**Background**
A farm-equipment supplier sells to contractors who sow rice and spread fertiliser on fields too wet or too small for a tractor. They need a six-rotor aircraft (a hexacopter) that carries seed or granules and scatters them in flight. One person drives it to the field in a pickup, fills it from bags and flies it.

**Goals**
- Hold 10 litres and lift a payload of 10 kg.
- Give a total thrust of at least 1.5 times the take-off weight, for gusts and climbs.
- Fly for 0.18 h a charge at an average of 3,100 W, on flights that leave full and return empty.
- Spread a swath of at least 4 m from 2 m above the crop, and stop the flow within 1 s at the end of a row.
- Let the pilot see from afar which way it is heading.

**Constraints**
- Volume: 1,000 a year.
- Take-off mass: at most 25 kg, the limit of its licence class.
- Ready to fly: at most 2.1 m over the rotor tips and 620 mm high.
- For transport: at most 1.1 m across, standing on its own gear, packed by hand without tools.
- It stands on a 15 degree bank, with at least 80 mm clear beneath the spreading gear.
- The filling opening is at least 70 mm clear.
- It runs from 44.4 V packs, which are changed in the field without tools.
- It works in light rain, dust and fertiliser.
- A stop control on the aircraft, within reach from below the rotors, cuts every drive.

**Design reasoning**

**Lift, span and what has to fit in the pickup**

The take-off limit is 25 kg and 10 kg of that is payload, so the empty aircraft gets 15 kg. I budget 14.4 kg: 9 kg of airframe, 1.1 kg of spreader and a 4.3 kg battery.

Large rotors save power, but span and packing limit them. With a tip gap of about 53 mm, a 2.1 m span allows rotors of 665 mm. Ideal hover power goes with one over the diameter, so they would save 12% against 585 mm. Their longer arms, however, fold to put the motor only about 25 mm above the ground, inside a pod of 51 mm radius. I take 585 mm. The motors stand 645 mm from the centre, and the span is about 1.86 m.

Each rotor must hold 40 N in hover at 24.4 kg. I size the structure for 88 N. At a figure of merit of 0.65, 88 N at 5,200 rpm takes about 1,565 W at the shaft, or 2.9 N m. The motor's peak is 2.7 N m, so I count on about 82 N. Hover at 40 N asks 1.3 N m against 1.4 rated, which is too close to rely on while the figure of merit is assumed. A hover run on a thrust stand must show that the windings stay within their temperature, or the motor needs a taller stator. The motor is a 62 x 15 outrunner of 160 rpm/V and drives directly. Two 6900 bearings carry it, the lower one taking the thrust on a shoulder.

**Stacking the load on the centre line**

The hopper hangs centrally under the frame, so the balance holds as it empties. A 250 mm tank would clutter the underside less, but for the same volume it stands over 100 mm taller and breaks the height limit. I make it 348 mm across. Rotomoulded HDPE suits a closed tank at 1,000 a year and resists fertiliser. The mouth, outlet and filler are routed afterwards.

The frame is two laser-cut 2 mm plates of 6061, 44 mm apart, tied by six die-cast root blocks. The battery sits in a tray sunk through the upper plate and comes out through a hatch in the dome. Shells and arm covers are injection-moulded ASA. One pair of covers, on the aircraft's left rear arm, is red to show its heading.

The legs bolt to the hopper, which saves a second set of struts, but landing loads then pass through a 3 mm plastic wall. Moulded saddles spread them. The skids stand 320 mm apart. Even with the centre of mass at 460 mm, the middle of the battery, the aircraft tips at atan(160/460) = 19 degrees.

**Six arms that fold past the ground**

A level hinge pin is simplest, with the arm dropping straight down. The motor would then hang 439 mm below an arm axis that is only 417 mm high. An upright pin leaves the pods about 1,050 mm across, which fits, but its lugs must carry all of the thrust's bending. I lean the pin 40 degrees. The arm swings down and round, the pods stop about 35 mm above the ground, and the folded aircraft is about 950 mm across.

The pin lies below the arm, so thrust presses the arm against a stop bolt: 88 N x 412 mm x cos 40 / 37.3 mm = 745 N, or 52 MPa in an M5 thread. The sprung latch only holds the arm up at rest. Two friction washers give 4 N m against the 2.6 N m of the arm's weight, so an arm stays where it is put. That needs a fork play of 0.02 mm, hence milled lugs, spot-faced keels and washers bonded in a gauge.

The arm is a 30 x 1 mm tube of carbon fibre in epoxy, bonded into die-cast ends. At the root socket's mouth it sees 88 N x 348 mm = 30.6 N m over 639 mm³, or 48 MPa. Tubes of 6061, with a yield of about 275, would carry that too, but six of them weigh some 0.23 kg more, and the aircraft is overweight. Most of the fibres run lengthwise, and I specify at least 300 MPa in bending. An outer layer of glass cloth and the glue keep the carbon off the castings, which would otherwise corrode in wet fertiliser.

The blades are glass-filled nylon and fold on 5 mm bolts. I estimate a pull of 1,900 N at full speed, which is 48 MPa over two shear planes.

**Metering and throwing the seed**

A boom for a 4 m swath would be over twice the rotor span, so the seed must be thrown. A 190 mm disc with eight vanes turns at up to 1,100 rpm. Its rim runs at 10.9 m/s, and seed takes 0.64 s to fall 2 m, so there is reach to lose to drag. The front brace passes 3 mm above the tops of the vanes at the rim, so that seed leaves beneath it.

A toothed acetal gate closes two windows above the disc. The servo drives it through 45 and 90 teeth, which doubles 0.65 N m to 1.3 N m before losses and turns 180 degrees into the 90 needed. At 185 degrees a second it shuts in 0.49 s. The disc motor also drives a stirrer through a 16 to 1 reducer, at up to 69 rpm, to break bridges over the windows. Housing, base, disc and stirrer are moulded in glass-filled nylon.

**Power and wiring**

The average of 3,100 W draws 70 A. Six motors at 45 A could draw 270 A, so the main switch is rated at 150 A, and 300 A for 30 s. The stop button opens it and cuts every drive. A board between the plates feeds six XT60 sockets. Each arm's harness is gripped in the root block and lies coiled in the tube, so folding draws on the coil. Battery, the rotor motors' stators and magnet rings, the disc motor, speed controllers, servo, reducer, bearings and flight electronics are bought. The rotor motors' bases, bells and shafts and the two circuit boards are made to our drawings.

**Building it and opening it again**

The landing gear is welded first, and the hopper is bolted into it. The spreader goes on from below. Then come gasket, lower shell and frame, clamped by six bolts on metal sleeves so that the plastic isn't crushed. Arms, upper plate, electronics, upper shell and propellers follow. In service the spreader drops off after three disc screws, two plugs and three bolts. Changing an arm means taking off the upper shell and the battery tray to reach its plug.

**Against the brief**

- Volume of 1,000 a year: met. The processes suit it, with 6,000 of each arm casting.
- Take-off mass of 25 kg with 10 kg aboard: missed. The budget gives 24.4 kg, but the pieces as drawn add up to about 16.0 kg. The cables add an estimated 0.4 kg, of which the six arm harnesses are 0.3. That makes 16.4 kg empty, or 26.4 kg loaded. Until weight is found, the payload is 8.5 kg, rounded down. Before release, the missing 1.4 kg must come from thinner castings, covers, shells, frame plates and landing-gear tubes, whose strength and stiffness then have to be worked out again.
- 10 litres: missed, unless it is tipped. The filler enters the side wall, so poured seed heaps up at an estimated 3 to 4 litres. By pouring alone, a full load means tipping the aircraft about 25 degrees and shaking it, past the 19 degrees at which it can fall on whoever fills it. I leave the filler there to keep the battery on top, so a hand paddle 600 mm long comes with the aircraft. It goes in through the filler and pushes the seed to the far wall, about 420 mm from the mouth, while the aircraft stands level. Before release, a trial has to show that 10 litres go in this way. Filling will take longer.
- Thrust: 6 x 82 N is 1.9 times the weight even at 26.4 kg. Met by calculation, to be tested.
- Flight time: 3,100 W x 0.18 h = 558 Wh, which is 90% of the pack's nominal 622 Wh. Not shown yet, as cold, ageing and a landing reserve all draw on the last 64 Wh. Discharging new and worn packs at 70 A will give the usable charge; if it falls short, the pack must grow and its weight be saved elsewhere. Hovering full at 26.4 kg draws more than that average and takes the motors' whole rated torque of 1.4 N m.
- Swath: to be tested, as is the evenness of the pattern.
- Flow stop: to be tested. The gate shuts in 0.49 s, and the seed already below it must still clear the disc.
- Heading: one red arm; distance to be tested.
- Span: met, 1.86 m of 2.1. Height: met, about 552 mm of 620, at the outer blade tips.
- Packed: met, about 950 mm of 1,100, by hand.
- Bank: met, 19 degrees against 15. Clearance: met, 93 mm under the disc against 80.
- Filling opening: met, 82 mm against 70.
- 44.4 V pack, changed without tools: met, with a snap hatch, straps and a hand plug.
- Light rain, dust and fertiliser: to be tested. The hatch and the latches' thumb tabs are sealed and the floor drains, but the slots over the latches' hooks, the arm sockets and the shells' seam are open, so it must not be hosed down. The two circuit boards behind them have no protective coating in the model yet and need one.
- Stop control: it cuts every drive, as all are fed through the main switch. Reach isn't shown. The button sits low on the body's side, 404 mm up and about 85 mm below the lowest blade path, but about 650 mm in from the rotors' outer edge. A reach trial with the rotors still must settle it, or the button moves further out.

The hopper wall under the legs also needs a drop test. The model doesn't yet include the weight savings that are still to be worked out: it has the thicker castings, covers, shells, frame plates and landing-gear tubes. The paddle is loose and isn't drawn.

design.py (build123d, millimetres) builds the pieces and their assembly, and ends with product, the parts list, where each made piece names the folder of its shop programs. Its other words: bodies: what moves as one, the first standing still; joins: how the copies of a body hold; joints: a tree, each at 0 in the pose drawn; stops: copies that meet at the end of a range; couples: gears, screws, belts and cables; springs: their two ends; cables: drawn only; order: each copy with the way it comes from, and how far; show: about six seconds of the product at work; carries: the load of its use; yearly: how many are made in a year; spec: the ratings, loads, sizes and flows of such a product; drives: what moves each axis; tools: tool points with their payload; balances: it walks, flies, swims or balances; unit: two parts of one bought reducer or screw; tolerances: datums, sizes and fits that matter, by piece. Part 1 of 4:

FILE: design.py
"""Seed-spreading hexacopter: six folding arms, a 10 litre hopper and a disc spreader. The nose points to -y."""

import functools
from math import acos, atan2, cos, degrees, hypot, pi, radians, sin, sqrt, tan

from build123d import *


# Layout
ARM_ANGLES = range(0, 360, 60)
VALLEY_ANGLES = range(30, 360, 60)
RED_ARM = 1
FOLD_R, ARM_Z = 235, 417  # where an arm's axis crosses its folding joint
DIHEDRAL = 6
ARM_L = 412  # joint to motor
ROTOR_TURNS = (178, 88, 168, 97, 158, 4)

# Mouldings
SHUT_OFF = 3.5  # lean of a window's edge, where cavity and core meet
ROOT_R, RIB_ROOT_R, SEAT_ROOT_R = 1, 0.5, 0.4  # inside corners: of walls, of ribs and low pads, and beside a screw's head or a bore
CREASE_R = 2  # where the shells' walls meet floor and ledge, and where an arm meets its pod

# Body shells: height, radius between the arms, radius along an arm, fullness of the socket, sweep of the valley
SEAM_Z, LEDGE_Z = 360, 500
LOWER_ROWS = [(SEAM_Z, 170, 170, 30, 30), (366, 176, 178, 30, 32), (374, 182, 192, 27, 41), (382, 186, 212, 21, 55),
              (390, 190, 240, 17, 73), (399, 193, 266, 17, 86), (408, 195, 277, 18, 92), (ARM_Z, 196, 280, 19, 94)]
UPPER_ROWS = [(ARM_Z, 196, 280, 19, 94), (426, 195, 277, 18, 92), (435, 193, 266, 17, 86), (444, 190, 240, 17, 73),
              (452, 186, 215, 21, 56), (463, 178, 193, 27, 41), (476, 167, 172, 29, 32), (489, 153, 154, 27, 27), (LEDGE_Z, 139, 139, 24.5, 24.5)]
SHELL_WALL, UPPER_WALL = 2, 2.2
JOINT_GAP = 0.6
HATCH_R, CROWN_Z, HATCH_OPENING_R = 135, 542, 118  # the hatch's seam
TAB_W, TAB_T, TAB_END, TAB_R, TAB_BARB, TAB_ANGLES = 14, 1.6, 494.5, 117.6, 0.7, (0, 90, 180, 270)
UPSTAND_H, HATCH_GASKET_RS, HATCH_GASKET_T, HATCH_RIB_R = 3.5, (121, 129), 3, 125  # the hatch's rib squeezes the foam by a third
BOOT_AT, BOOT_TILT, BOOT_SIZE, BOOT_WALL, BOOT_FLANGE = (185, 0, 469.3), 31, (26, 9.6, 11), 0.8, 3
DRAIN_RS, DRAIN_W = (167, 174.5), 8  # under each arm, outside the hopper's gasket
STOP_BUTTON_R, STOP_BUTTON_Z, STOP_BUTTON_D, STOP_BUTTON_ANGLE = 194.2, 404, 16, 30  # reached from under the rotors
SHELL_SCREW_R = 173
KNUCKLE_NOTCHES = [(214, -14, 29.5, 400), (228.5, 20, 42, 414)]  # from this radius out, between these sides, up to this height
MAST_X, MAST_Y, MAST_Z, MAST_H = 172, -77, 457, 42
LAMP_Z, LAMP_R, LAMP_D = 427, 195, 12
WHIP_AT, WHIP_OUT, WHIP_WAY, WHIP_D, WHIP_L = (221.5, -37.5, 406), (0.55, -0.82, -0.16), (26, -52, -62), 6.5, 80
BUSH_R, BUSH_Z, BUSH_D, BUSH_ANGLES = 176.5, 366, 8, (202, 38)

# Frame
PLATE_T = 2
LOWER_PLATE_Z, TOP_PLATE_Z = 390, 436
DECK_LOW, DECK_TOP = LOWER_PLATE_Z + PLATE_T, TOP_PLATE_Z + PLATE_T
BLOCK_X, BLOCK_HALF, BLOCK_WALL, BLOCK_DRAFT, BLOCK_PAD = 124, 16, 3.5, 1.5, 6
FOOT_SCREWS = [(x, y) for x in (135, 175) for y in (-23, 23)]
WEB_SCREWS = [(x, y) for x in (135, 170) for y in (-9, 9)]
HOPPER_BOLT_R, LEAD_HOLES, GROMMET_D = 157, [(161, -24), (161, 24)], 14
TRAY_SCREWS = [(x, y) for x in (-81, 81) for y in (-22, 22)]
BATTERY = (140, 180, 85)  # 12 cells, 14 Ah
MAIN_LEAD_D, MAIN_LEAD_Y, MAIN_LEAD_Z, MAIN_HOLE_AT, MAIN_HOLE_D = 6, 3.2, 411.5, (99.5, 40), 20  # 8 AWG
MAIN_SWITCH, MAIN_SWITCH_R, MAIN_SWITCH_ANGLE = (50, 46, 23), 110, 30
TRAY_Z, TRAY_WALL, STRAP_Y, STRAP_W, STRAP_T = 416, 2, 48, 20, 1.2
BOARD_Z, BOARD_T, BOARD_APOTHEM, BOARD_SCREW_R, BOARD_SCREW_ANGLES = 398, 2, 56, 56, (30, 150, 210, 330)
SOCKET_R, SOCKET_PIN_R, SOCKET_PIN_HOLE, BLADE_PIN_HOLE = 51, 44.5, 2.7, 2.4
SOCKET_PINS = [(SOCKET_PIN_R, y) for y in (-3.6, 3.6)]  # XT60
BLADE_PINS = [(s * x, y) for s in (1, -1) for x in (3.5, 8, 12.5) for y in (-2.5, 2.5)]
CONTROL_SIZE, CONTROL_T, CONTROL_R, CONTROL_ANGLE, CONTROL_Z = (32, 56), 1.6, 132, 210, 444
CONTROL_SCREWS = [(x, y) for x in (-11.5, 11.5) for y in (-23.5, 23.5)]
MODULE, PAD_T = (36, 56, 15), 3

# Fold and latch, along and above the arm's axis from the joint
FOLD_SKEW, FOLD_RANGE = 40, 90  # the pin leans, so that an arm swings down and round and its pod stays above the skids
PIN_D, PIN_Y, PIN_Z, KNUCKLE_R = 6, -10, -27, 7.5  # the pin's place is measured along and square to the pin
KEEL_L, KEEL_HALF, KEEL_IN, HEEL, HEEL_HALF, LUG_T, FACE_STOCK = 48, 8, 3.5, 11, 6.5, 4, 0.5
DRAG_D, DRAG_T, DISC_SPRING_T, PIN_L, PIN_GRIP = 15, 1.5, 1.9, 38, 27  # the nut is set until two friction washers hold 4 N m; the arm's weight asks 2.6
DRAG_BOND, FORK_PLAY = 0.09, 0.02  # the washers are bonded in a gauge that sets the width over both within 0.01; the glue takes up their scatter and the keels'
LUG_IN = KEEL_HALF + DRAG_BOND + DRAG_T + FORK_PLAY / 2
LUG_OUT = LUG_IN + LUG_T
FLANGE_T, FLANGE_LOW, CATCH_Z, HOOK_RAMP = 4, -18.5, 27, 35
BULKHEAD_X, BULKHEAD_BACK, LEDGE_X = -14, 216.8, -8  # the heel of a folded arm stops on the ledge
LEDGE_T, LEDGE_R = 5.5, 2  # the ledge bridges both lugs
APRON_NOTCH, APRON_TIP, APRON_TOP = (-11.5, 391), (3.7, 371.5), 414  # the apron carries the lugs; its notch clears the lower shell
CHEEK_R, COVE_R, COVE_LOW = 6, 12, 382  # the lugs' pull passes from the apron into the cheeks through these rounds
STOP_Z, STOP_BOSS_X, STOP_D, STOP_HEAD = 13.5, -8.5, 5, 3.5  # the stop bolt takes the thrust; it is set out until the hook has no play
HARNESS_D, HARNESS_Z, HARNESS_HOLE = 8, -2.5, 18  # the holes pass the plug
LATCH_X, LATCH_Z, LATCH_TOP, LATCH_W, LATCH_PIN_D, LATCH_RANGE = 207.5, 440.7, 475, 7, 3, 11  # from the body's centre
SPRING_X, SPRING_D, SPRING_WIRE, SPRING_L = 190, 6, 0.7, 12

# Arm
TUBE_D, TUBE_WALL, TUBE_END = 30, 1, 390
SOCKET_BORE, ROOT_L, MOUNT_X, CABLE_WAY_D = 30.1, 64, 345, 25
TUBE_PIN_XS, TUBE_PIN_D, TUBE_PIN_L = (40, 370), 3, 4  # dowels clock the motor to the hinge while the glue sets
TUBE_SLOT_L, TUBE_SLOT_W = 5, 3.05  # the dowels stand in slots, so that the tube can seat on both sockets' floors
COVER_SCREW_XS, COVER_SEAT_Z = (57, 353), 20  # the screws end outside the tube
COVER_WALL, RIB_XS = 1.5, (130, 205, 280)
ARM_ROWS = [(-6, 29.3, 27.2), (55, 26.5, 25.5), (120, 24.3, 24), (190, 22.6, 22.6), (255, 21.2, 21.2), (305, 20.6, 20.6),
            (335, 21.8, 21.5), (360, 27, 23), (384, 38, 24)]  # along, half width, half height
POD_R, POD_TOP, POD_BOTTOM, POD_MOUTH_R, LENS_R = 51, 30, 29, 36.5, 30
POD_VENT_RS, POD_VENT_ANGLES = (36.8, 39.2), (0, 90, 135, 225, 270)  # cooling air and drainage
POD_SCREWS = [(ARM_L + 30, -30), (ARM_L + 30, 30)]

# Motor, 62 x 15 stator
PLATFORM_Z, PLATFORM_T = 18, 4
MOTOR_D, MOTOR_BOLT_R, BASE_D, BASE_T, STATOR_BORE, STATOR_Z, STATOR_D, STATOR_H = 69, 17, 44, 6, 26, 27, 62, 15
SHAFT_D, BEARING_D, BEARING_W = 10, 22, 6  # bearing 6900
SEAT_RELIEF = 0.3  # under the upper bearing, which is pressed by both rings until it meets the spacer; the lower one takes the thrust
SLEEVE_BORE, SLEEVE_TOP, BELL_TOP = 66.4, 46, 50
TOWER_TOP = STATOR_Z + STATOR_H
PILOT_D, PILOT_H, BOSS_D = 25, 1.5, 14
SHAFT_END, SHAFT_THREAD_L, END_WASHER_T = PLATFORM_Z + 0.3, 8, 1.6  # a screw clamps both inner rings and their spacer against the bell
ESC_SCREWS, ESC_Z = [(ARM_L + 8, -24), (ARM_L + 8, 24)], -4

HUB_T, HUB_W, HUB_SCREW_R, PIVOT_R, EYE_D, EYE_T, HUB_PLATE_T = 7, 17, 11, 20, 26, 5.6, 2
PIVOT_D, PIVOT_L, PIVOT_GRIP, HEAD_POCKET = 5, 22, 13, (10.2, 3)  # a plain shank in double shear under 1,900 N at full speed
SPACER_D, SPACER_L, EYE_BUSH_D, BLADE_WASHER_T = 8, 8, 10, 1.6  # the bolt clamps hub, spacer and plate; the blade's bush turns on the spacer
BLADE_Z = BELL_TOP + HUB_T + BLADE_WASHER_T
BLADE_FORWARD, BLADE_BACK = 138, 130
CAMBER, CREST, TRAILING_EDGE = (0.55, 0.9), 0.45, 0.8  # thickest at 30% of the chord, and tapering to a thin edge
BLADE_ROWS = [(6, 21, 10.5, 0, 4.4), (19, 25, 12, 3, 4.4), (36, 36, 14.5, 14, 4.3), (56, 51, 19, 21, 4.2), (84, 56, 20, 20, 4.1), (125, 50, 18, 16, 3.8),
              (170, 41, 14, 13, 3.4), (215, 32, 10, 11, 2.9), (250, 22, 6, 9.5, 2.4), (272.5, 11, 0, 9, 2)]  # from the pivot, chord, leading edge, pitch, thickness

# Hopper
HOPPER_TOP, HOPPER_TOP_R, SHOULDER_Z, SHOULDER_R, OUTLET_Z, OUTLET_FLAT_R = 356, 174, 245, 173, 160, 62
HOPPER_WALL, HOPPER_MOUTH_R, OUTLET_R = 3, 142, 43
FILLER_ANGLE, FILLER_TILT, FILLER_D, ELBOW_X, ELBOW_Z, ELBOW_R, NECK_L = -25, 35, 92, 182, 350, 50, 20
CAP_D, CAP_H, CAP_WALL, SEAL_T, SEAL_SQUEEZED, SEAL_BORE = 99, 16, 2.2, 1.5, 1.25, 82
CAP_PITCH, THREAD_D, THREAD_H, THREAD_PLAY, THREAD_TOP, COLLAR_L = 4, 94, 1, 0.2, -2.5, 14
GASKET_RS, GASKET_T, GASKET_HOLE = (147, 170), 4, 13  # drawn free; the gap of 2.5 squeezes it by a third
LIP_T, LIP_RING_RS, LIP_PLATE_RS, LIP_PLATE_ARC = 1.5, (144, 169), (146, 166), 116  # the rivet nuts clamp the hopper's lip between metal
RIVET_NUT_D, RIVET_NUT_L, SLEEVE_D, SLEEVE_WALL = 7, 16, 8, 1  # the hopper bolts bear on sleeves, not on the shell
LIP_TOP = HOPPER_TOP + LIP_T
COLLAR_TOP = LIP_TOP + 1
VENT_ANGLE, VENT_Z, VENT_PEGS = -103, 329, (-12, 12)
VENT_HOLES = [(x, y) for x in (-5, 0, 5) for y in (-2.5, 2.5)]  # finer than a grain

# Landing gear
SKID_X, SKID_L, GEAR_D, GEAR_WALL = 160, 650, 25, 1.5
LEG_ANGLES, SPLAY, LEG_L = (45, 135, 225, 315), 16, 220
BRACE_D, BRACE_Z = 16, 114  # the seed flies under the brace
LEG_SOCKET_L, LEG_BOLT_AT, SADDLE_T, SADDLE_HALF, SADDLE_TOP, SADDLE_FOOT_R = 42, 198, 3, 25, 270, 116
LEG_CHAMFER = 0.8  # clears the round in the socket's floor
WALL_BOLT_Z, CONE_BOLT_R, CONE_BOLT_SPREAD, WALL_INSERT_D = 267, 128, 7.5, 6

# Spreader: x points to the servo's lobe
SPREADER_ANGLE, HOUSING_R, HOUSING_WALL, LOBE_R = 158, 55, 2.5, 28
FLOOR_Z, GATE_Z, GATE_T, GATE_RANGE = 122, 153, 4, 90
SPREADER_BOLT_R, SPREADER_BOLT_ANGLES = 51.5, (60, 180, 300)
WINDOW_RS, WINDOW_ARC, WINDOW_ANGLES = (22, 41), 76, (112, 292)  # fed fore and aft, the clockwise disc throws between the legs, ahead and behind
TOWER_R, REDUCER_D, REDUCER_Z, REDUCER_TOP, REDUCER_RATIO, REDUCER_SCREW_R = 15, 22, 161, 183, 16, 8.5
STIRRER_Z, STIRRER_TOP, STIRRER_R, STIRRER_WALL, STIRRER_SHAFT_D = 167, 196, 41, 2, 6  # its fins sweep over the windows at 40 to 70 rpm
STIRRER_FLATS, STIRRER_HUB_Z = 4.5, 186.5  # two flats on the reducer's shaft drive the hub
GEAR_MODULE, GATE_TEETH, PINION_TEETH = 1, 90, 45
PINION_X = GEAR_MODULE * (GATE_TEETH + PINION_TEETH) / 2
WELL_R, GATE_BORE, DISC_MOTOR_D, DISC_MOTOR_H, DISC_MOTOR_BOLT_R = 19.5, 32, 35, 25, 9.5
SERVO = (40, 20, 24.5)  # low-profile standard servo, holes 48 x 10, 25-tooth spline
SERVO_X, SERVO_FLANGE_Z, SPLINE_D = PINION_X - 10, 141, 5.9
SERVO_SCREWS = [(SERVO_X + x, y) for x in (-24, 24) for y in (-5, 5)]
LEAD_NOTCH_X, LEAD_NOTCH_HALF, LEAD_NOTCH_H, LEAD_PEG_D = 60, 5.6, 12, 3  # M8 sockets
DISC_R, DISC_Z, DISC_WALL, VANES, DISC_SCREW_R = 95, 93, 2.5, 8, 7.5
SPRUE_POCKET_D, SPRUE_POCKET_H = 5, 0.8  # keeps the sprue's stub off the motor's bell
WELL_TOP = GATE_Z - 0.1
DISC_MOTOR_Z = WELL_TOP - HOUSING_WALL
DISC_TOP = DISC_MOTOR_Z - DISC_MOTOR_H
DISC_SPRUE = Vector(-DISC_SCREW_R, 0, DISC_TOP - SPRUE_POCKET_H)


# Geometry

def polar(r, angle, z=0):
    return Vector(r * cos(radians(angle)), r * sin(radians(angle)), z)


def slope(angle):
    return tan(radians(angle))


def point(place, *xyz):
    return (place * Pos(*xyz)).position


def way(place, *xyz):
    return (point(place, *xyz) - place.position).normalized()


def facing(at, direction):
    return Plane(at, z_dir=direction).location


def rod(d, a, b, draft=0):
    """A round bar from a to b, d across at a, that narrows by its draft."""
    a, b = Vector(a), Vector(b)
    length, plane = (b - a).length, Plane(a, z_dir=b - a)
    return Solid.make_cone(d / 2, d / 2 - length * slope(draft), length, plane) if draft else Solid.make_cylinder(d / 2, length, plane)


def post(d, z0, z1, at=(0, 0), draft=0):
    x, y = tuple(at)[:2]
    return rod(d, (x, y, z0), (x, y, z1), draft)


def outline(points, plane=Plane.XY):
    """A face through (u, v) corners; a third number rounds that corner."""
    face = Face(Wire.make_polygon([(p[0], p[1], 0) for p in points]))
    for p in points:
        if len(p) > 2 and p[2] > 0:
            face = face.fillet_2d(p[2], [face.vertices().sort_by_distance((p[0], p[1], 0))[0]])
    return plane * (face if face.normal_at().Z > 0 else -face)


def turned(points):
    """A solid about z from (radius, height) corners."""
    return Solid.revolve(outline(points, Plane.XZ), 360, Axis.Z)


def block(x0, x1, y0, y1, z0, z1, r=0, draft=0):
    """A block of that plan at z0 that narrows toward z1 by its draft."""
    def ring(z, e):
        corners = [(x0 + e, y0 + e), (x1 - e, y0 + e), (x1 - e, y1 - e), (x0 + e, y1 - e)]
        return outline([(*c, max(r - e, 0.2) if r else 0) for c in corners], Plane.XY.offset(z))
    if not draft:
        return Solid.extrude(ring(z0, 0), (0, 0, z1 - z0))
    return Solid.make_loft([ring(z0, 0).outer_wire(), ring(z1, abs(z1 - z0) * slope(draft)).outer_wire()], ruled=True)


def sector(r0, r1, middle, arc, z0, z1, draft=0):
    """A piece of a ring, of that plan at z0, that narrows toward z1 by its draft."""
    def ring(z, e):
        ends = [[polar(r, middle + s * (arc / 2 - degrees(e / r)), z) for s in (-1, 0, 1)] for r in (r0 + e, r1 - e)]
        return Wire([Edge.make_three_point_arc(*ends[1]), Edge.make_line(ends[1][2], ends[0][2]),
                     Edge.make_three_point_arc(*ends[0][::-1]), Edge.make_line(ends[0][0], ends[1][0])])
    if not draft:
        return Solid.extrude(Face(ring(z0, 0)), (0, 0, z1 - z0))
    return Solid.make_loft([ring(z0, 0), ring(z1, abs(z1 - z0) * slope(draft))], ruled=True)


def across(face, half):
    return Solid.extrude(Pos(0, -half, 0) * face, (0, 2 * half, 0))


def inset(points, by):
    """A profile that runs from the axis round to the axis, moved inward; its corner radii shrink with it."""
    normals = [Vector(a[1] - b[1], b[0] - a[0]).normalized() for a, b in zip(points, points[1:])]
    moved = []
    for p, m, n in zip(points, [normals[0], *normals], [*normals, normals[-1]]):
        shift = (m + n) * (by / (1 + m.dot(n)))
        moved.append((p[0] + shift.X, p[1] + shift.Y, p[2] - by if len(p) > 2 else 0))
    return moved


def cut(*tools):
    add(list(tools), mode=Mode.SUBTRACT)


def upright(edge):
    return abs((edge % 0.5).Z) > 0.9


def off_axis(edge):
    return hypot((edge @ 0.5).X, (edge @ 0.5).Y)


def level(body, z):
    """Its largest flat face at that height."""
    return body.faces().filter_by(Plane.XY).filter_by_position(Axis.Z, z - 0.1, z + 0.1).sort_by(SortBy.AREA)[-1]


def blend_on(body, features, r):
    """The body with these features on it, rounded at their roots."""
    whole = body.fuse(*features).solid()
    return whole.fillet(r, new_edges(body, *features, combined=whole))


def blend_in(room, features, r, is_root=lambda edge: True):
    """What these features leave of a room, rounded at their roots."""
    rest = room.cut(*features).solid()
    return rest.fillet(r, new_edges(room, *features, combined=rest).filter_by(is_root))


def round_end(body, end, r):
    """The body with the rim of its lowest (0) or highest (-1) face rounded."""
    return body.fillet(r, body.faces().sort_by(Axis.Z)[end].outer_wire().edges())


def gear_face(teeth, z, first):
    """Involute teeth, 20 degrees, 0.15 of backlash a wheel; the first tooth stands at that angle."""
    pitch_r = GEAR_MODULE * teeth / 2
    base_r, root_r, tip_r = pitch_r * cos(radians(20)), pitch_r - 1.25 * GEAR_MODULE, pitch_r + GEAR_MODULE
    involute = lambda r: tan(acos(base_r / r)) - acos(base_r / r)
    half = lambda r: degrees((pi * GEAR_MODULE / 2 - 0.15) / 2 / pitch_r + involute(pitch_r) - involute(r))
    edges = []
    for k in range(teeth):
        a = first + 360 * k / teeth
        rise, fall = ([polar(r, a + s * half(r), z) for r in (root_r, pitch_r, tip_r)] for s in (-1, 1))
        edges += [Edge.make_three_point_arc(*rise), Edge.make_line(rise[2], fall[2]), Edge.make_three_point_arc(*fall[::-1]),
                  Edge.make_line(fall[0], polar(root_r, a + 360 / teeth - half(root_r), z))]
    return Face(Wire(edges))


ARM = Pos(FOLD_R, 0, ARM_Z) * Rot(0, -DIHEDRAL, 0)
KNUCKLE = Rot(FOLD_SKEW, 0, 0) * Pos(0, PIN_Y, PIN_Z)  # in the arm; y runs along the fold pin
ALONG_X = Rot(0, 90, 0) * Rot(0, 0, 90)  # lays z along the arm and y upward
LEG = Pos(SKID_X * sqrt(2), 0, GEAR_D / 2) * Rot(0, -SPLAY, 0)
MOUTH = Rot(0, 0, FILLER_ANGLE) * Pos(ELBOW_X, 0, ELBOW_Z) * Rot(0, FILLER_TILT, 0) * Pos(ELBOW_R, 0, NECK_L)
SPREADER = Rot(0, 0, SPREADER_ANGLE)
CONTROL = Rot(0, 0, CONTROL_ANGLE) * Pos(CONTROL_R, 0, CONTROL_Z)
SWITCH = Rot(0, 0, MAIN_SWITCH_ANGLE) * Pos(MAIN_SWITCH_R, 0, DECK_LOW)
BATTERY_SOCKET = Pos(36, 23, TRAY_Z + TRAY_WALL + BATTERY[2]) * Rot(0, 0, 15)
CONE_ANGLE = degrees(atan2(SHOULDER_Z - OUTLET_Z, SHOULDER_R - OUTLET_FLAT_R))
WALL_LEAN = degrees(atan2(SHOULDER_R - HOPPER_TOP_R, HOPPER_TOP - SHOULDER_Z))


def on_wall(z):
    """A place on the hopper's wall: z points out of it, x down."""
    return Pos(SHOULDER_R - (z - SHOULDER_Z) * slope(WALL_LEAN), 0, z) * Rot(0, 90 - WALL_LEAN, 0)


ON_CONE = Pos(CONE_BOLT_R, 0, OUTLET_Z + (CONE_BOLT_R - OUTLET_FLAT_R) * slope(CONE_ANGLE)) * Rot(0, 180 - CONE_ANGLE, 0)
SADDLE_BOLTS = [on_wall(WALL_BOLT_Z), *[Rot(0, 0, s * CONE_BOLT_SPREAD) * ON_CONE for s in (-1, 1)]]
VENT = Rot(0, 0, VENT_ANGLE) * on_wall(VENT_Z)
BOOT = Pos(*BOOT_AT) * Rot(0, BOOT_TILT, 0)
STOP_BUTTON = Rot(0, 0, STOP_BUTTON_ANGLE) * Pos(STOP_BUTTON_R, 0, STOP_BUTTON_Z) * Rot(0, 103, 0)
LAMP = facing((0, -LAMP_R, LAMP_Z), (0, -1, 0.15))
BUSHES = [Rot(0, 0, a) * Pos(BUSH_R, 0, BUSH_Z) * Rot(0, 135, 0) for a in BUSH_ANGLES]


def whip_place(side):
    at, out, lean = (Vector(side * v[0], v[1], v[2]) for v in (WHIP_AT, WHIP_OUT, WHIP_WAY))
    out = out.normalized()
    return Plane(at, x_dir=lean - out * lean.dot(out), z_dir=out).location


WHIPS = [whip_place(side) for side in (1, -1)]
BRACE_AT = (BRACE_Z - GEAR_D / 2) / cos(radians(SPLAY))
BRACE_HALF = point(LEG, 0, 0, BRACE_AT).X / sqrt(2)


# Body

def star(z, valley, tip, nose, sweep):
    """The body's outline at height z: six arm sockets that flow into the valleys between them."""
    edges = []
    for a in ARM_ANGLES:
        for s in (-1, 1):
            t, v = polar(tip, a, z), polar(valley, a + 30 * s, z)
            edges.append(Edge.make_bezier(*[t, t + polar(nose, a + 90 * s), v + polar(sweep, a - 60 * s), v][::s]))
    return Wire(edges)


def past_joints(side, start):
    """What lies outboard of the six joints. The upper shell ends nearly plumb, so that it lifts off between the arms."""
    joint = ARM if side < 0 else Pos(FOLD_R, 0, ARM_Z) * Rot(0, -1, 0)
    return [Rot(0, 0, a) * joint * block(start, 70, -55, 55, -45, 45) for a in ARM_ANGLES]


@functools.cache
def shell_bodies(side):
    """The outside of the upper (1) or lower (-1) shell, and the room inside it."""
    rows, wall = (UPPER_ROWS, UPPER_WALL) if side > 0 else (LOWER_ROWS[::-1], SHELL_WALL)
    k = 0.8 * wall
    sinks = [1, 0.6 * k, *[k] * (len(rows) - 3), wall]
    inner = [(z - side * s, v - e, t - e, n - 2 * e * (1 - v / t) ** 0.4, w * (1 - e / v))
             for (z, v, t, n, w), s, e in zip(rows, sinks, [wall, wall, *[k] * (len(rows) - 3), k / 2])]
    outer, room = (Solid.make_loft([star(*row) for row in r]) for r in (rows, inner))
    room = round_end(room, -1 if side > 0 else 0, CREASE_R)
    return outer.cut(*past_joints(side, -JOINT_GAP)), room.cut(*past_joints(side, 3))


def upper_shell_features():
    """The upper shell's outside with its pads, its room less the bosses, and what is sunk into it."""
    outer, room = shell_bodies(1)
    wells = [polar(SHELL_SCREW_R, a) for a in VALLEY_ANGLES]
    masts = [(s * MAST_X, MAST_Y) for s in (-1, 1)]
    r, tip, under, top = HATCH_OPENING_R, TAB_R - TAB_BARB, LEDGE_Z - UPPER_WALL, LEDGE_Z + UPSTAND_H
    barb = across(outline([(tip, under - 5), (r + 1, under - 5), (r + 1, under + 3.8), (tip, under + 0.3)], Plane.XZ), 2.6)
    x, y = BOOT_SIZE[0] / 2 + BOOT_FLANGE + 1.3, BOOT_SIZE[1] / 2 + BOOT_FLANGE + 1.3
    reach = x * cos(radians(BOOT_TILT))
    boot_seat = block(BOOT_AT[0] - reach, BOOT_AT[0] + reach, -y, y, 485, 450, 4, -1) & BOOT * block(-30, 30, -20, 20, -3.5, 0)
    room = blend_in(room, [post(10, DECK_TOP, 490, at, -1) for at in wells], ROOT_R).cut(*[post(10, MAST_Z - 9, 480, at, -1) for at in masts])
    upstand = turned([(r - 1, LEDGE_Z - 1), (r + 2.6, LEDGE_Z - 1), (r + 2.4, top), (r - 1, top)])
    outer = blend_on(outer, [post(11, MAST_Z, ARM_Z + 8, at, -0.6) for at in masts], ROOT_R)
    outer = blend_on(outer, [upstand, *[Rot(0, 0, a) * boot_seat for a in ARM_ANGLES]], RIB_ROOT_R)
    sunk = [post(2 * r - 0.2, LEDGE_Z - 4, top + 1, draft=-SHUT_OFF).cut(*[Rot(0, 0, a) * barb for a in TAB_ANGLES])]
    sunk += [round_end(post(6.8, DECK_TOP + 2, 490, at, -1), 0, RIB_ROOT_R) for at in wells] + [post(3.4, DECK_TOP - 1, DECK_TOP + 3, at) for at in wells]
    sunk += [post(11.6, MAST_Z, 480, at, -2) for at in masts] + [post(6, MAST_Z - 6, MAST_Z + 1, at) for at in masts]
    sunk += [post(5.8, MAST_Z - 5, MAST_Z - 18, at, SHUT_OFF) for at in masts]  # for the antenna leads
    for a in ARM_ANGLES:
        sunk += [Rot(0, 0, a) * block(175.2, 195.4, -4, 4, 455, 485, 2, -SHUT_OFF), Rot(0, 0, a) * block(216.2, 240, -4.3, 4.3, 438, 460, 2, -SHUT_OFF)]
    return outer, room, sunk


def make_upper_shell():
    outer, room, sunk = upper_shell_features()
    with BuildPart() as shell:
        add(outer)
        cut(room)
        cut(*sunk)
        cut(LAMP * post(LAMP_D, -8, 5))
    return shell.part


def boot_body(e):
    """The bulge of a latch's boot, e outside its room."""
    x, y, h = BOOT_SIZE[0] / 2 + e, BOOT_SIZE[1] / 2 + e, BOOT_SIZE[2] + e
    side = outline([(-x, -1), (x, -1), (x - 5, h, 3 + e), (-3, h, 4 + e), (-x, 3 + e, 2 + e)], Plane.XZ)
    return across(side, y + 1) & block(-x - 0.1, x + 0.1, -y, y, -1, h + 1, 2 + e, 3)


def make_latch_boot():
    """The thumb works the latch through it."""
    x, y = BOOT_SIZE[0] / 2 + BOOT_FLANGE, BOOT_SIZE[1] / 2 + BOOT_FLANGE
    with BuildPart() as boot:
        add([boot_body(BOOT_WALL), block(-x, x, -y, y, 0, 1, 4)])
        cut(boot_body(0), block(-x, x, -y, y, -2, 0))
    return boot.part


def lower_shell_features():
    """The lower shell's outside with its pads, its room less the bosses and ribs, and what is sunk into it."""
    outer, room = shell_bodies(-1)
    bolts = [polar(HOPPER_BOLT_R, a) for a in VALLEY_ANGLES]
    ribs = [block(HOPPER_BOLT_R + 5, 195, -0.5, 0.5, 380, SEAM_Z, draft=-0.6), block(40, HOPPER_BOLT_R - 5, -0.55, 0.55, SEAM_Z + 8, SEAM_Z, draft=-0.75)]
    ribs += [sector(39.3, 40.7, 0, 44, SEAM_Z, SEAM_Z + 8.5, 0.75)]  # a ring with gaps for water
    boss = post(SLEEVE_D + 3.5, LOWER_PLATE_Z, SEAM_Z, (HOPPER_BOLT_R, 0), -0.6).fuse(*ribs)
    inside = [Rot(0, 0, a) * boss for a in VALLEY_ANGLES]
    pads = [post(SLEEVE_D + 4, COLLAR_TOP, SEAM_Z + 1, at, -2) for at in bolts] + [post(7, COLLAR_TOP, SEAM_Z + 1, draft=-3)]
    sunk = [post(SLEEVE_D + 0.1, LOWER_PLATE_Z + 1, HOPPER_TOP, at, -0.55) for at in bolts]
    sunk += [Rot(0, 0, a) * block(*DRAIN_RS, -DRAIN_W / 2, DRAIN_W / 2, SEAM_Z + 9, SEAM_Z - 2, 2, -SHUT_OFF) for a in ARM_ANGLES]
    sunk += [Rot(0, 0, a) * block(x, 246, y0, y1, top, 380, 3, -SHUT_OFF) for a in ARM_ANGLES for x, y0, y1, top in KNUCKLE_NOTCHES]
    return blend_on(outer, pads, RIB_ROOT_R), blend_in(room, inside, RIB_ROOT_R), sunk


def make_lower_shell():
    outer, room, sunk = lower_shell_features()
    with BuildPart() as shell:
        add(outer)
        cut(room)
        cut(*sunk)
        cut(*[place * post(WHIP_D, -6, 4) for place in WHIPS], *[place * post(BUSH_D, -5, 3) for place in BUSHES], STOP_BUTTON * post(STOP_BUTTON_D, -5, 3))
    return shell.part


def dome(e, low):
    """The hatch's dome, e inside its skin, closed at height low."""
    rim = LEDGE_Z + 2
    r = (HATCH_R ** 2 + (CROWN_Z - rim) ** 2) / 2 / (CROWN_Z - rim)
    on = lambda x: Vector(x, 0, CROWN_Z - r + sqrt((r - e) ** 2 - x * x))
    side = [on(0), Vector(0, 0, low), Vector(HATCH_R - e, 0, low), on(HATCH_R - e - 0.1)]
    edges = [Edge.make_line(a, b) for a, b in zip(side, side[1:])] + [Edge.make_three_point_arc(side[3], on(70), side[0])]
    return Solid.revolve(Face(Wire(edges)), 360, Axis.Z)


def tab_window(reach=TAB_R + 1):
    """The shell's barb catches here; the sill slopes, so that a firm pull on the lip lets go."""
    sill = lambda r: LEDGE_Z - UPPER_WALL - (r - TAB_R + TAB_BARB) * slope(30)
    inner, top = TAB_R - TAB_T - 1, LEDGE_Z - 0.3
    return across(outline([(inner, sill(inner)), (TAB_R + 0.5, sill(TAB_R + 0.5)), (reach, sill(TAB_R + 0.5) - 0.2), (reach, top + 0.2), (inner, top)], Plane.XZ), 3)


def make_hatch():
    r, top = TAB_R, LEDGE_Z + 14
    tab = outline([(r - TAB_T - 0.2, top), (r + 0.2, top), (r, TAB_END + 1.5), (r - 0.8, TAB_END), (r - TAB_T + 0.1, TAB_END)], Plane.XZ)
    rib, seat = HATCH_RIB_R, LEDGE_Z + 2 * HATCH_GASKET_T / 3
    with BuildPart() as hatch:
        add(dome(0, LEDGE_Z))
        cut(dome(SHELL_WALL, LEDGE_Z - 1))
        inside = dome(SHELL_WALL / 2, TAB_END - 1)
        blade = (Solid.revolve(Rot(0, 0, -10) * tab, 20, Axis.Z) & block(100, 130, -TAB_W / 2, TAB_W / 2, top + 1, TAB_END - 1, draft=1) & inside).cut(tab_window())
        add([Rot(0, 0, a) * blade for a in TAB_ANGLES])
        add(turned([(rib - 1, seat), (rib + 1, seat), (rib + 1.2, top), (rib - 1.2, top)]) & inside)
        add(block(-16, 16, HATCH_R - 2.5, HATCH_R + 10, LEDGE_Z, LEDGE_Z + 2, 2, 0.5))  # lifting lip
    return hatch.part


def make_hatch_gasket():
    return make_ring(2 * HATCH_GASKET_RS[0], 2 * HATCH_GASKET_RS[1], HATCH_GASKET_T)


def plate_outline(reach, half):
    return outline([(*tuple(point(Rot(0, 0, a), reach, s * half, 0))[:2], 8) for a in ARM_ANGLES for s in (-1, 1)])


def around(spots, angles=ARM_ANGLES):
    return [tuple(point(Rot(0, 0, a), x, y, 0))[:2] for a in angles for x, y in spots]


CLINCH_D = 4.2  # self-clinching nuts and standoffs, M3
BOARD_SCREWS = around([(BOARD_SCREW_R, 0)], BOARD_SCREW_ANGLES)
CONTROL_POSTS = [tuple(point(CONTROL, x, y, 0))[:2] for x, y in CONTROL_SCREWS]


def make_lower_plate():
    with BuildPart() as plate:
        with BuildSketch():
            add(plate_outline(184, 32))
            Circle(36, mode=Mode.SUBTRACT)
            for a in sorted(set(VALLEY_ANGLES) - {MAIN_SWITCH_ANGLE}):
                add(Rot(0, 0, a) * outline([(72, -22, 6), (144, -42, 8), (144, 42, 8), (72, 22, 6)]), mode=Mode.SUBTRACT)
            with PolarLocations(153, 6):
                RectangleRounded(40, 24, 8, mode=Mode.SUBTRACT)
            for spots, d in ((around(FOOT_SCREWS), 4.5), (around([(HOPPER_BOLT_R, 0)], VALLEY_ANGLES), 5.5), (BOARD_SCREWS, CLINCH_D)):
                with Locations(*spots):
                    Circle(d / 2, mode=Mode.SUBTRACT)
            with Locations(*around(LEAD_HOLES, VALLEY_ANGLES)):
                Circle(GROMMET_D / 2, mode=Mode.SUBTRACT)
        extrude(amount=PLATE_T)
    return plate.part


def make_top_plate():
    with BuildPart() as plate:
        with BuildSketch():
            add(plate_outline(182, 45))
            RectangleRounded(BATTERY[0] + 12, BATTERY[1] + 10, 19, mode=Mode.SUBTRACT)
            add(Rot(0, 0, 150) * outline([(120, -30, 8), (146, -42, 8), (146, 42, 8), (120, 30, 8)]), mode=Mode.SUBTRACT)
            add(Rot(0, 0, 330) * outline([(120, -30, 8), (146, -42, 8), (146, 42, 8), (120, 30, 8)]), mode=Mode.SUBTRACT)
            for spots, d in ((around(WEB_SCREWS), 4.5), (around([(HOPPER_BOLT_R, 0)], VALLEY_ANGLES), GROMMET_D), (around([(163, -28), (163, 28)], VALLEY_ANGLES), 22),
                             (around([(SHELL_SCREW_R, 0)], VALLEY_ANGLES) + TRAY_SCREWS + CONTROL_POSTS, CLINCH_D), ([MAIN_HOLE_AT], MAIN_HOLE_D)):
                with Locations(*spots):
                    Circle(d / 2, mode=Mode.SUBTRACT)
        extrude(amount=PLATE_T)
    return plate.part


def tray_body(e, top):
    x, y = BATTERY[0] / 2 + 2 + e, BATTERY[1] / 2 + ROOT_R + e
    return round_end(block(-x, x, -y, y, TRAY_Z + TRAY_WALL - e, top, 15 + e, -1.5), 0, ROOT_R + e)


def make_battery_tray():
    x, y = BATTERY[0] / 2, BATTERY[1] / 2
    with BuildPart() as tray:
        flange = block(-x - 17, x + 17, -y - 10, y + 10, DECK_TOP, DECK_TOP + TRAY_WALL, 30, 3)
        add(blend_on(flange, [tray_body(TRAY_WALL, DECK_TOP + 1)], ROOT_R))
        cut(tray_body(0, DECK_TOP + 5))
        fillet(tray.faces().sort_by(Axis.Z)[-1].inner_wires()[0].edges(), ROOT_R + TRAY_WALL)
        cut(*[post(3.4, DECK_TOP - 1, DECK_TOP + 3, at) for at in TRAY_SCREWS])
        cut(*[block(s * (x + 0.2) - 1.5, s * (x + 0.2) + 1.5, t - STRAP_W / 2 - 1, t + STRAP_W / 2 + 1, TRAY_Z - 1, TRAY_Z + TRAY_WALL + ROOT_R, 1) for s in (-1, 1) for t in (-STRAP_Y, STRAP_Y)])
    return tray.part


def make_power_board():
    with BuildPart() as board:
        with BuildSketch():
            add(outline([(*tuple(polar(BOARD_APOTHEM / cos(radians(30)), a))[:2], 4) for a in VALLEY_ANGLES]))
            for spots, d in ((BOARD_SCREWS, 3.2), (BLADE_PINS, BLADE_PIN_HOLE), (around(SOCKET_PINS), SOCKET_PIN_HOLE)):
                with Locations(*spots):
                    Circle(d / 2, mode=Mode.SUBTRACT)
            with PolarLocations(SOCKET_PIN_R + 3.65, 6):
                SlotOverall(2, 1, rotation=90, mode=Mode.SUBTRACT)  # signal blades
        extrude(amount=BOARD_T)
    return board.part


def make_spreader_board():
    with BuildPart() as board:
        with BuildSketch():
            RectangleRounded(*CONTROL_SIZE, 2)
            with Locations(*CONTROL_SCREWS):
                Circle(1.6, mode=Mode.SUBTRACT)
        extrude(amount=CONTROL_T)
    return board.part


def make_module_pad():
    with BuildPart() as pad:
        with BuildSketch():
            RectangleRounded(MODULE[0] - 4, MODULE[1] - 4, 3)
        extrude(amount=PAD_T)
    return pad.part


# Fold

def beside_arm(x, z):
    """Radius and height in the body of a point that is given along and above the arm."""
    p = point(ARM, x, 0, z)
    return p.X, p.Z


def channel(half, top):
    """The root block's section, run along the arm: its cheeks lean outward."""
    low = 375
    flare = (top - low) * slope(BLOCK_DRAFT)
    return Solid.extrude(outline([(-half - flare, low), (half + flare, low), (half, top, 2), (-half, top, 2)], Plane.YZ.offset(100)), (160, 0, 0))


def knuckle_leaf(side, plan):
    """A lug or keel of the knuckle, from its side view and its plan."""
    return across(outline(side, Plane.XZ), 20) & Solid.extrude(outline(plan, Plane.XY.offset(-30)), (0, 0, 60))


def past_bulkhead():
    return ARM * block(BULKHEAD_X, 150, -150, 150, -150, 150)


def block_hollow():
    """The room inside the root block; its cheeks round into the bulkhead."""
    low, top, lean = 370, TOP_PLATE_Z - BLOCK_WALL, slope(BLOCK_DRAFT)
    half, flare = BLOCK_HALF - BLOCK_WALL + (top - low) * lean, (DECK_LOW - low) * lean
    return round_end(block(90, BULKHEAD_BACK + flare, -half, half, low, top, CHEEK_R + flare, BLOCK_DRAFT), -1, 2)


def make_root_block(cast=False):
    knuckle, r = ARM * KNUCKLE, KNUCKLE_R
    half = BLOCK_HALF + (TOP_PLATE_Z - DECK_LOW) * slope(BLOCK_DRAFT)
    apron = [(-half, DECK_LOW), (*APRON_NOTCH, CHEEK_R), APRON_TIP, (half - 0.5, COVE_LOW), (28.5, DECK_LOW), (28.2, DECK_LOW + 6), (15, APRON_TOP), (-15, APRON_TOP)]
    back = [(BULKHEAD_BACK + 2, 371), (240, 371), (240, APRON_TOP), (BULKHEAD_BACK + 1, APRON_TOP), (BULKHEAD_BACK, DECK_LOW)]
    gusset = [*apron[:4], (half, DECK_LOW)]
    cove = [(200, DECK_LOW + 1), (200, DECK_LOW), (*back[-1], COVE_R), *back[:2], (240, DECK_LOW + 1)]
    foot, tip = BULKHEAD_X - 1, LEDGE_X - 0.2
    lug = [(foot, -r), (r, -r, r - 0.1), (r, r - 0.6, r - 0.8), (foot, r + 1.8)]
    ledge = [(foot, r - 3), (BULKHEAD_X - 0.2, r - 3), (BULKHEAD_X, r, LEDGE_R), (tip, r), (tip, r + LEDGE_T), (foot, r + LEDGE_T + 0.8)]
    leaf = lambda end, y0, y1: [(foot, y0), (end, y0), (end, y1), (foot, y1 + (end - foot) * slope(5))]  # the slide draws level, so one side leans
    with BuildPart() as root:
        add(across(outline([(BLOCK_X, DECK_LOW), (240, DECK_LOW), (240, TOP_PLATE_Z), (BLOCK_X + (TOP_PLATE_Z - DECK_LOW) * slope(SHUT_OFF), TOP_PLATE_Z)], Plane.XZ), 30) & channel(BLOCK_HALF, TOP_PLATE_Z))
        add([block(x - 5.5, x + 5.5, -28.5, 28.5, DECK_LOW, DECK_LOW + BLOCK_PAD, 1.5, 1) for x in sorted({x for x, _ in FOOT_SCREWS})])
        add([Solid.extrude(outline(front, Plane.YZ.offset(200)), (40, 0, 0)) & across(outline(side, Plane.XZ), 30) for front, side in ((apron, back), (gusset, cove))])
        cut(block_hollow(), past_bulkhead())
        add([post(9, TOP_PLATE_Z - BLOCK_PAD, TOP_PLATE_Z - 2, at, -6) for at in WEB_SCREWS])
        add([block(LATCH_X - 5.5, LATCH_X + 5.5, y - 2, y + 2, TOP_PLATE_Z - 1, LATCH_Z + 4.5, 1.5, 2) for y in (-5.7, 5.7)])  # ears for the latch
        add(post(4.2, TOP_PLATE_Z - 1, TOP_PLATE_Z + 2.5, (SPRING_X, 0), 5))
        add([knuckle * knuckle_leaf(lug, leaf(r + 1, y - 0.4, y + LUG_T + 0.2)) for y in (-LUG_OUT, LUG_IN)])
        add(knuckle * knuckle_leaf(ledge, leaf(tip, 0.3 - LUG_OUT, LUG_OUT - 0.3)))
        add(ARM * rod(11.6, (foot, 0, STOP_Z), (STOP_BOSS_X, 0, STOP_Z), 7.5))
        if not cast:
            cut(*[post(4, DECK_LOW - 1, DECK_LOW + BLOCK_PAD + 1, at) for at in FOOT_SCREWS])
            cut(*[post(4, TOP_PLATE_Z - BLOCK_PAD - 1, TOP_PLATE_Z + 1, at) for at in WEB_SCREWS])
            cut(*[knuckle * block(LEDGE_X, r + 1, s * y0, s * y1, -r - 2, r + 2) for s in (-1, 1) for y0, y1 in ((LUG_IN - 2, LUG_IN), (LUG_OUT, LUG_OUT + 2))])
            cut(knuckle * rod(PIN_D, (0, -20, 0), (0, 20, 0)), rod(LATCH_PIN_D - 0.03, (LATCH_X, -9, LATCH_Z), (LATCH_X, 9, LATCH_Z)))
            cut(*[ARM * rod(d, (BULKHEAD_X - 8, 0, z), (0, 0, z)) for d, z in ((STOP_D, STOP_Z), (HARNESS_HOLE, HARNESS_Z))])
    return root.part


def make_latch(cast=False):
    x, z, seat = LATCH_X, LATCH_Z, TOP_PLATE_Z + SPRING_L
    toe = TOP_PLATE_Z + 8 * sin(radians(LATCH_RANGE))
    side = [(x - 8.7, toe), (x, TOP_PLATE_Z + 0.5), (x + 6.5, TOP_PLATE_Z + 0.5), (x + 7.5, TOP_PLATE_Z), (x + 13, TOP_PLATE_Z), (*beside_arm(-5, CATCH_Z + 0.4), 2),
            beside_arm(FLANGE_T + 0.05, CATCH_Z + 0.4), beside_arm(FLANGE_T + 0.05, CATCH_Z - 4), beside_arm(6, CATCH_Z - 4), (*beside_arm(17, CATCH_Z - 4 + 11 * slope(HOOK_RAMP)), 0.6),
            (*beside_arm(4, CATCH_Z + 6.5), 10), (x + 8, z + 4.8, 10), (x - 2, z + 4.8, 4), (x - 13.5, seat + 6.5, 4), (x - 16, LATCH_TOP, 2), (x - 25, LATCH_TOP, 2), (x - 22, seat + 8, 8), (x - 22.5, seat, 1), (x - 12.5, seat, 1)]
    with BuildPart() as latch:
        extrude(outline(side, Plane.XZ), LATCH_W / 2, both=True, taper=2)
        add(post(3.8, seat + 1, seat - 2, (SPRING_X, 0), 8))
        if not cast:
            cut(rod(LATCH_PIN_D + 0.1, (x, -5, z), (x, 5, z)))
    return latch.part


def make_latch_spring():
    with BuildPart() as spring:
        add(post(SPRING_D, 0, SPRING_L))
        cut(post(SPRING_D - 2 * SPRING_WIRE, 0, SPRING_L))
    return spring.part


# Arm: x runs out along it from the joint

def make_arm_root(cast=False):
    r, middle, face = KNUCKLE_R, FLANGE_T / 2, KEEL_HALF + FACE_STOCK
    fall = (COVER_SCREW_XS[0] + 4.7 - FLANGE_T) * slope(0.75)
    keel = [(-r, 0.1 - r, r - 0.4), (middle, -r - 0.2), (KEEL_L, 3, 4), (KEEL_L + 1, 24.3), (0.5, 25), (0.5, r + 0.2), (-r, r - 0.2, r - 0.5)]
    plan = [(-10, face - 0.25), (middle, face), (52, face - 0.8), (52, KEEL_IN + 0.7), (middle, KEEL_IN), (-10, KEEL_IN + 0.4)]
    with BuildPart() as root:
        add(ALONG_X * block(-19, 19, FLANGE_LOW, 19.5, 0, FLANGE_T, 4))
        cut(KNUCKLE * block(-1, FLANGE_T + 1, -30, 30, -20, r + 1))  # clears the lugs
        add(rod(36, (1, 0, 0), (ROOT_L, 0, 0), 0.75))
        add(ALONG_X * block(-4, 4, 10, CATCH_Z, 0, FLANGE_T, 1))  # the latch hooks behind this lip
        cut(across(outline([(-0.5, CATCH_Z - 1.5), (1.5, CATCH_Z + 0.5), (-0.5, CATCH_Z + 0.5)], Plane.XZ), 5))  # its lead-in
        add(ALONG_X * block(-5.3, 5.3, -COVER_SEAT_Z - fall + 0.1, COVER_SEAT_Z + fall - 0.1, middle, ROOT_L, 1.5, 0.75))
        add([KNUCKLE * knuckle_leaf(keel, [(x, s * y) for x, y in plan]) for s in (-1, 1)])
        add(KNUCKLE * block(0, FLANGE_T, -KEEL_IN - 1, KEEL_IN + 1, PIN_D / 2 + 0.8, r + 2))  # this strut and the heel bear the pin's clamp
        add([KNUCKLE * ALONG_X * block(-HEEL_HALF, HEEL_HALF, -HEEL, -PIN_D, middle, x, draft=1.5) for x in (-r, FLANGE_T + 2)])
        cut(*[rod(HARNESS_HOLE, (middle, 0, HARNESS_Z), (x, 0, HARNESS_Z), -4) for x in (-1, FLANGE_T + 1)])
        if cast:
            cut(rod(SOCKET_BORE - 0.5, (ROOT_L, 0, 0), (FLANGE_T, 0, 0), 1.25))
        else:
            cut(rod(SOCKET_BORE, (FLANGE_T, 0, 0), (ROOT_L, 0, 0)), rod(SOCKET_BORE + 1, (ROOT_L, 0, 0), (ROOT_L - 1, 0, 0), 45))
            cut(*[KNUCKLE * rod(DRAG_D + 0.5, (0, s * KEEL_HALF, 0), (0, s * 12, 0)) for s in (-1, 1)])  # spot faces
            cut(KNUCKLE * rod(PIN_D, (0, -20, 0), (0, 20, 0)), post(3, -22, 22, (COVER_SCREW_XS[0], 0)), tube_pin_hole(0, -0.03))
    return root.part


def tube_pin_hole(end, play):
    return rod(TUBE_PIN_D + play, (TUBE_PIN_XS[end], 0, 0), (TUBE_PIN_XS[end], 20, 0))


def make_arm_tube():
    with BuildPart() as tube:
        with BuildSketch(Plane.YZ.offset(FLANGE_T)):
            Circle(TUBE_D / 2)
            Circle(TUBE_D / 2 - TUBE_WALL, mode=Mode.SUBTRACT)
        extrude(amount=TUBE_END - FLANGE_T)
        with BuildSketch(Plane.XZ):
            with Locations(*[(x, 0) for x in TUBE_PIN_XS]):
                SlotOverall(TUBE_SLOT_L, TUBE_SLOT_W)
        extrude(amount=-TUBE_D, mode=Mode.SUBTRACT)
    return tube.part

MOTOR_SCREWS = around([(MOTOR_BOLT_R, 0)], (45, 135, 225, 315))  # four M4 on a 34 circle


def make_motor_mount(cast=False):
    under, wall = PLATFORM_Z - PLATFORM_T, TUBE_END + 3
    plan = [(TUBE_END - 0.5, -20), (ARM_L + 12, -31, 7), (ARM_L + 22, -12, 10), (ARM_L + 22, 12, 10), (ARM_L + 12, 31, 7), (TUBE_END - 0.5, 20)]
    with BuildPart() as mount:
        add(rod(34.6, (MOUNT_X, 0, 0), (wall + 1, 0, 0)))
        add([post(10, 0, s * COVER_SEAT_Z, (COVER_SCREW_XS[1], 0), 1.5) for s in (-1, 1)])
        add(Solid.make_loft([outline([(x, -y), (wall + 1, -y), (wall + 1, y), (x, y)], Plane.XY.offset(z)).outer_wire()
                             for x, y, z in ((TUBE_END - 1, 17.4, 0), (TUBE_END - 0.5, 20, under))], ruled=True))
        cut(Pos(wall, 0, 0) * Rot(0, 1.5, 0) * block(0, 5, -25, 25, -25, 25))
        extrude(outline(plan, Plane.XY.offset(under)), PLATFORM_T, taper=1.5)
        for x, y in ESC_SCREWS:  # posts for the controller, tied to the socket by ribs
            add(post(6, ESC_Z, under + 0.2, (x, y), -1.2))
            a, b = Vector(TUBE_END + 1.5, y * 0.66), Vector(x, y)
            add(Plane(a, x_dir=b - a, z_dir=(0, 0, 1)).location * block(0, (b - a).length, -0.9, 0.9, 1, under + 0.2, draft=-1.5))
        cut(post(PILOT_D - 1.2, under - 1, PLATFORM_Z + 1, (ARM_L, 0), -3))
        cut(rod(CABLE_WAY_D, (wall + 2, 0, 0), (TUBE_END - 1, 0, 0), -4))
        if cast:
            cut(rod(SOCKET_BORE - 0.5, (MOUNT_X, 0, 0), (TUBE_END, 0, 0), 1.5))
        else:
            cut(rod(SOCKET_BORE, (MOUNT_X, 0, 0), (TUBE_END, 0, 0)), rod(SOCKET_BORE + 1, (MOUNT_X, 0, 0), (MOUNT_X + 1, 0, 0), 45))
            cut(post(3, -22, 22, (COVER_SCREW_XS[1], 0)), *[post(d, ESC_Z - 1, ESC_Z + deep, at) for at in ESC_SCREWS for d, deep in ((3, 8), (2.5, 10))])
            cut(*[post(4.5, under - 0.5, PLATFORM_Z + 1, (ARM_L + x, y)) for x, y in MOTOR_SCREWS])
            cut(post(PILOT_D, under - 0.5, PLATFORM_Z + 1, (ARM_L, 0)), post(PILOT_D + 1, PLATFORM_Z, PLATFORM_Z - 1, (ARM_L, 0), 45), tube_pin_hole(1, -0.03))
    return mount.part


def half_oval(x, w, h, side, foot):
    """Half of the arm's section, above (1) or below (-1) the height foot."""
    k, top = 0.66, side * h
    quarters = [[(x, s * w, foot), (x, s * (w - 0.2), foot + (top - foot) * k), (x, s * w * k, top), (x, 0, top)][::s] for s in (1, -1)]
    return Wire([*(Edge.make_bezier(*q) for q in quarters), Edge.make_line((x, -w, foot), (x, w, foot))])


@functools.cache
def cover_body(side, e):
    """Half of the arm and its pod, e inside the skin."""
    foot, h = -side * 0.3 * bool(e), side * ((POD_TOP if side > 0 else POD_BOTTOM) - e)
    arm = Solid.make_loft([half_oval(x, w - e * (1 + 0.1 * (x > 340)), t - e, side, foot) for x, w, t in ARM_ROWS])
    flat = POD_MOUTH_R + 1.5 if side > 0 else LENS_R + 5.5
    curve = [(POD_R - e, 0, foot), (POD_R - e - 0.3, 0, h * 0.55), (flat + 9 - e * 0.6, 0, h), (flat, 0, h)]
    sides = [curve[3], (0, 0, h), (0, 0, foot), curve[0]]
    pod = Solid.revolve(Face(Wire([Edge.make_bezier(*curve), *(Edge.make_line(a, b) for a, b in zip(sides, sides[1:]))])), 360, Axis.Z)
    pod = Pos(ARM_L, 0, 0) * pod
    body = arm.fuse(pod)
    if e:
        return body
    neck = new_edges(arm, pod, combined=body).filter_by(lambda edge: side * edge.center().Z > 1)
    return body.fillet(CREASE_R, neck).cut(Pos(JOINT_GAP, 0, 0) * Rot(0, DIHEDRAL if side > 0 else -1, 0) * block(-20, 0, -40, 40, -40, 40))


def cover_features(side):
    """An arm cover's room less its bosses and ribs, and what is sunk into it."""
    seat, floor = side * COVER_SEAT_Z, min(side, 0)
    bosses = [post(9.2, seat, side * 32, (x, 0), -2) for x in COVER_SCREW_XS]
    ribs = [block(x - 0.5, x + 0.5, -30, 30, -side, side * 30, draft=-0.6).cut(rod(TUBE_D + 0.2, (x - 2, 0, 0), (x + 2, 0, 0))) for x in RIB_XS]
    sunk = [round_end(post(6.6, seat + side * COVER_WALL, side * 32, (x, 0), -2), floor, SEAT_ROOT_R) for x in COVER_SCREW_XS]
    sunk += [post(3.4, seat - side, seat + side * 2, (x, 0)) for x in COVER_SCREW_XS]
    if side > 0:
        posts = [post(7.6, 0, POD_TOP, at, -0.6).cut(post(4, -1, 5, at), post(4, 5, 24.5, at, 0.75)) for at in POD_SCREWS]  # for M3 inserts
        sunk += [post(2 * POD_MOUTH_R, POD_TOP - 3, POD_TOP + 1, (ARM_L, 0), -SHUT_OFF), block(-8, 13.5, -4.8, 4.8, 23, 30, 2, -SHUT_OFF)]
    else:
        posts = [post(9.2, 0, -POD_BOTTOM, at, -0.6) for at in POD_SCREWS]
        sunk += [round_end(post(6.4, -COVER_WALL, -POD_BOTTOM - 1, at, -0.6), floor, SEAT_ROOT_R) for at in POD_SCREWS] + [post(3.4, -2, 0, at) for at in POD_SCREWS]
        sunk += [post(2 * LENS_R, -POD_BOTTOM + COVER_WALL, -POD_BOTTOM - 1, (ARM_L, 0))]
        sunk += [Pos(ARM_L, 0, 0) * sector(*POD_VENT_RS, a, 30, -POD_BOTTOM + 3.5, -POD_BOTTOM - 1, -SHUT_OFF) for a in POD_VENT_ANGLES]
        sunk += [block(-8, KEEL_L + 2, -5, 20.5, -17, -30, 3, -SHUT_OFF), block(-8, 9.5, -9, 34, -3.5, -30, 2, -SHUT_OFF)]  # for the keels and the knuckle
    room = cover_body(side, COVER_WALL)
    for features in (ribs, bosses, posts):
        room = blend_in(room, features, RIB_ROOT_R, lambda edge: side * edge.center().Z > 0)
    return room, sunk


def rim_relief(side):
    """Clears the gate mark of the other cover."""
    x, half = ARM_ROWS[4][:2]
    return block(x - 5, x + 5, side * half - 3, side * half + 3, -side * 0.2, side * 0.6, draft=20)


def make_arm_cover(side):
    room, sunk = cover_features(side)
    with BuildPart() as cover:
        add(cover_body(side, 0))
        cut(room)
        cut(*sunk, rim_relief(side))
    return cover.part


def make_upper_cover():
    return make_arm_cover(1)


def make_lower_cover():
    return make_arm_cover(-1)


def make_pod_lens():
    r = LENS_R - 0.1
    with BuildPart() as lens:
        revolve(outline([(0, -4), (18, -4, 60), (r + 4.97, -1.4), (r + 5, 0), (r, 0), (r, 2), (r - 0.4, 2.5), (r - 1.4, 2.5), (r - 1.6, -0.8), (17.8, -2.5, 58), (0, -2.5)], Plane.XZ), Axis.Z)
    return lens.part


# Motor and propeller: z is the motor's axis

def motor_base_profile():
    z, r, seat, lip = PLATFORM_Z, BEARING_D / 2 - 0.005, STATOR_BORE / 2 - 0.02, BEARING_D / 2 - 1.25
    foot, pilot, floor = z - PILOT_H, PILOT_D / 2 - 0.05, TOWER_TOP - BEARING_W - SEAT_RELIEF
    outside = [(pilot - 0.4, foot), (pilot, foot + 0.4), (pilot, z), (BASE_D / 2 - 0.5, z), (BASE_D / 2, z + 0.5), (BASE_D / 2, z + BASE_T - 0.5), (BASE_D / 2 - 0.5, z + BASE_T),
               (seat + 1.5, z + BASE_T), (seat + 1.5, STATOR_Z), (seat, STATOR_Z), (seat, TOWER_TOP - 0.5), (seat - 0.5, TOWER_TOP)]
    inside = [(r + 0.3, TOWER_TOP), (r, TOWER_TOP - 0.3), (r, floor), (lip, floor), (lip, z + BEARING_W), (r, z + BEARING_W), (r, foot + 0.3), (r + 0.3, foot)]
    return outside, inside


def make_motor_base():
    outside, inside = motor_base_profile()
    with BuildPart() as base:
        revolve(outline(outside + inside, Plane.XZ), Axis.Z)
        cut(*[post(4, PLATFORM_Z - 1, PLATFORM_Z + BASE_T + 1, at) for at in MOTOR_SCREWS])
    return base.part


def shaft_profile():
    """The journal slides through the inner rings; the seat above it is pressed into the bell."""
    r, seat, head = SHAFT_D / 2 - 0.005, SHAFT_D / 2 + 0.02, BOSS_D / 2 - 0.02
    return [(r - 0.4, SHAFT_END), (r, SHAFT_END + 0.4), (r, TOWER_TOP + 0.5), (seat, TOWER_TOP + 0.5), (seat, BELL_TOP), (head, BELL_TOP), (head, BELL_TOP + 2.5), (head - 0.5, BELL_TOP + 3)]


def make_motor_shaft():
    with BuildPart() as shaft:
        revolve(outline([(0, SHAFT_END), *shaft_profile(), (0, BELL_TOP + 3)], Plane.XZ), Axis.Z)
        cut(post(4, SHAFT_END, SHAFT_END + SHAFT_THREAD_L), post(3.3, SHAFT_END, SHAFT_END + SHAFT_THREAD_L + 2))
    return shaft.part


HUB_SCREWS = [(0, -HUB_SCREW_R), (0, HUB_SCREW_R)]  # two M3 on a 22 circle
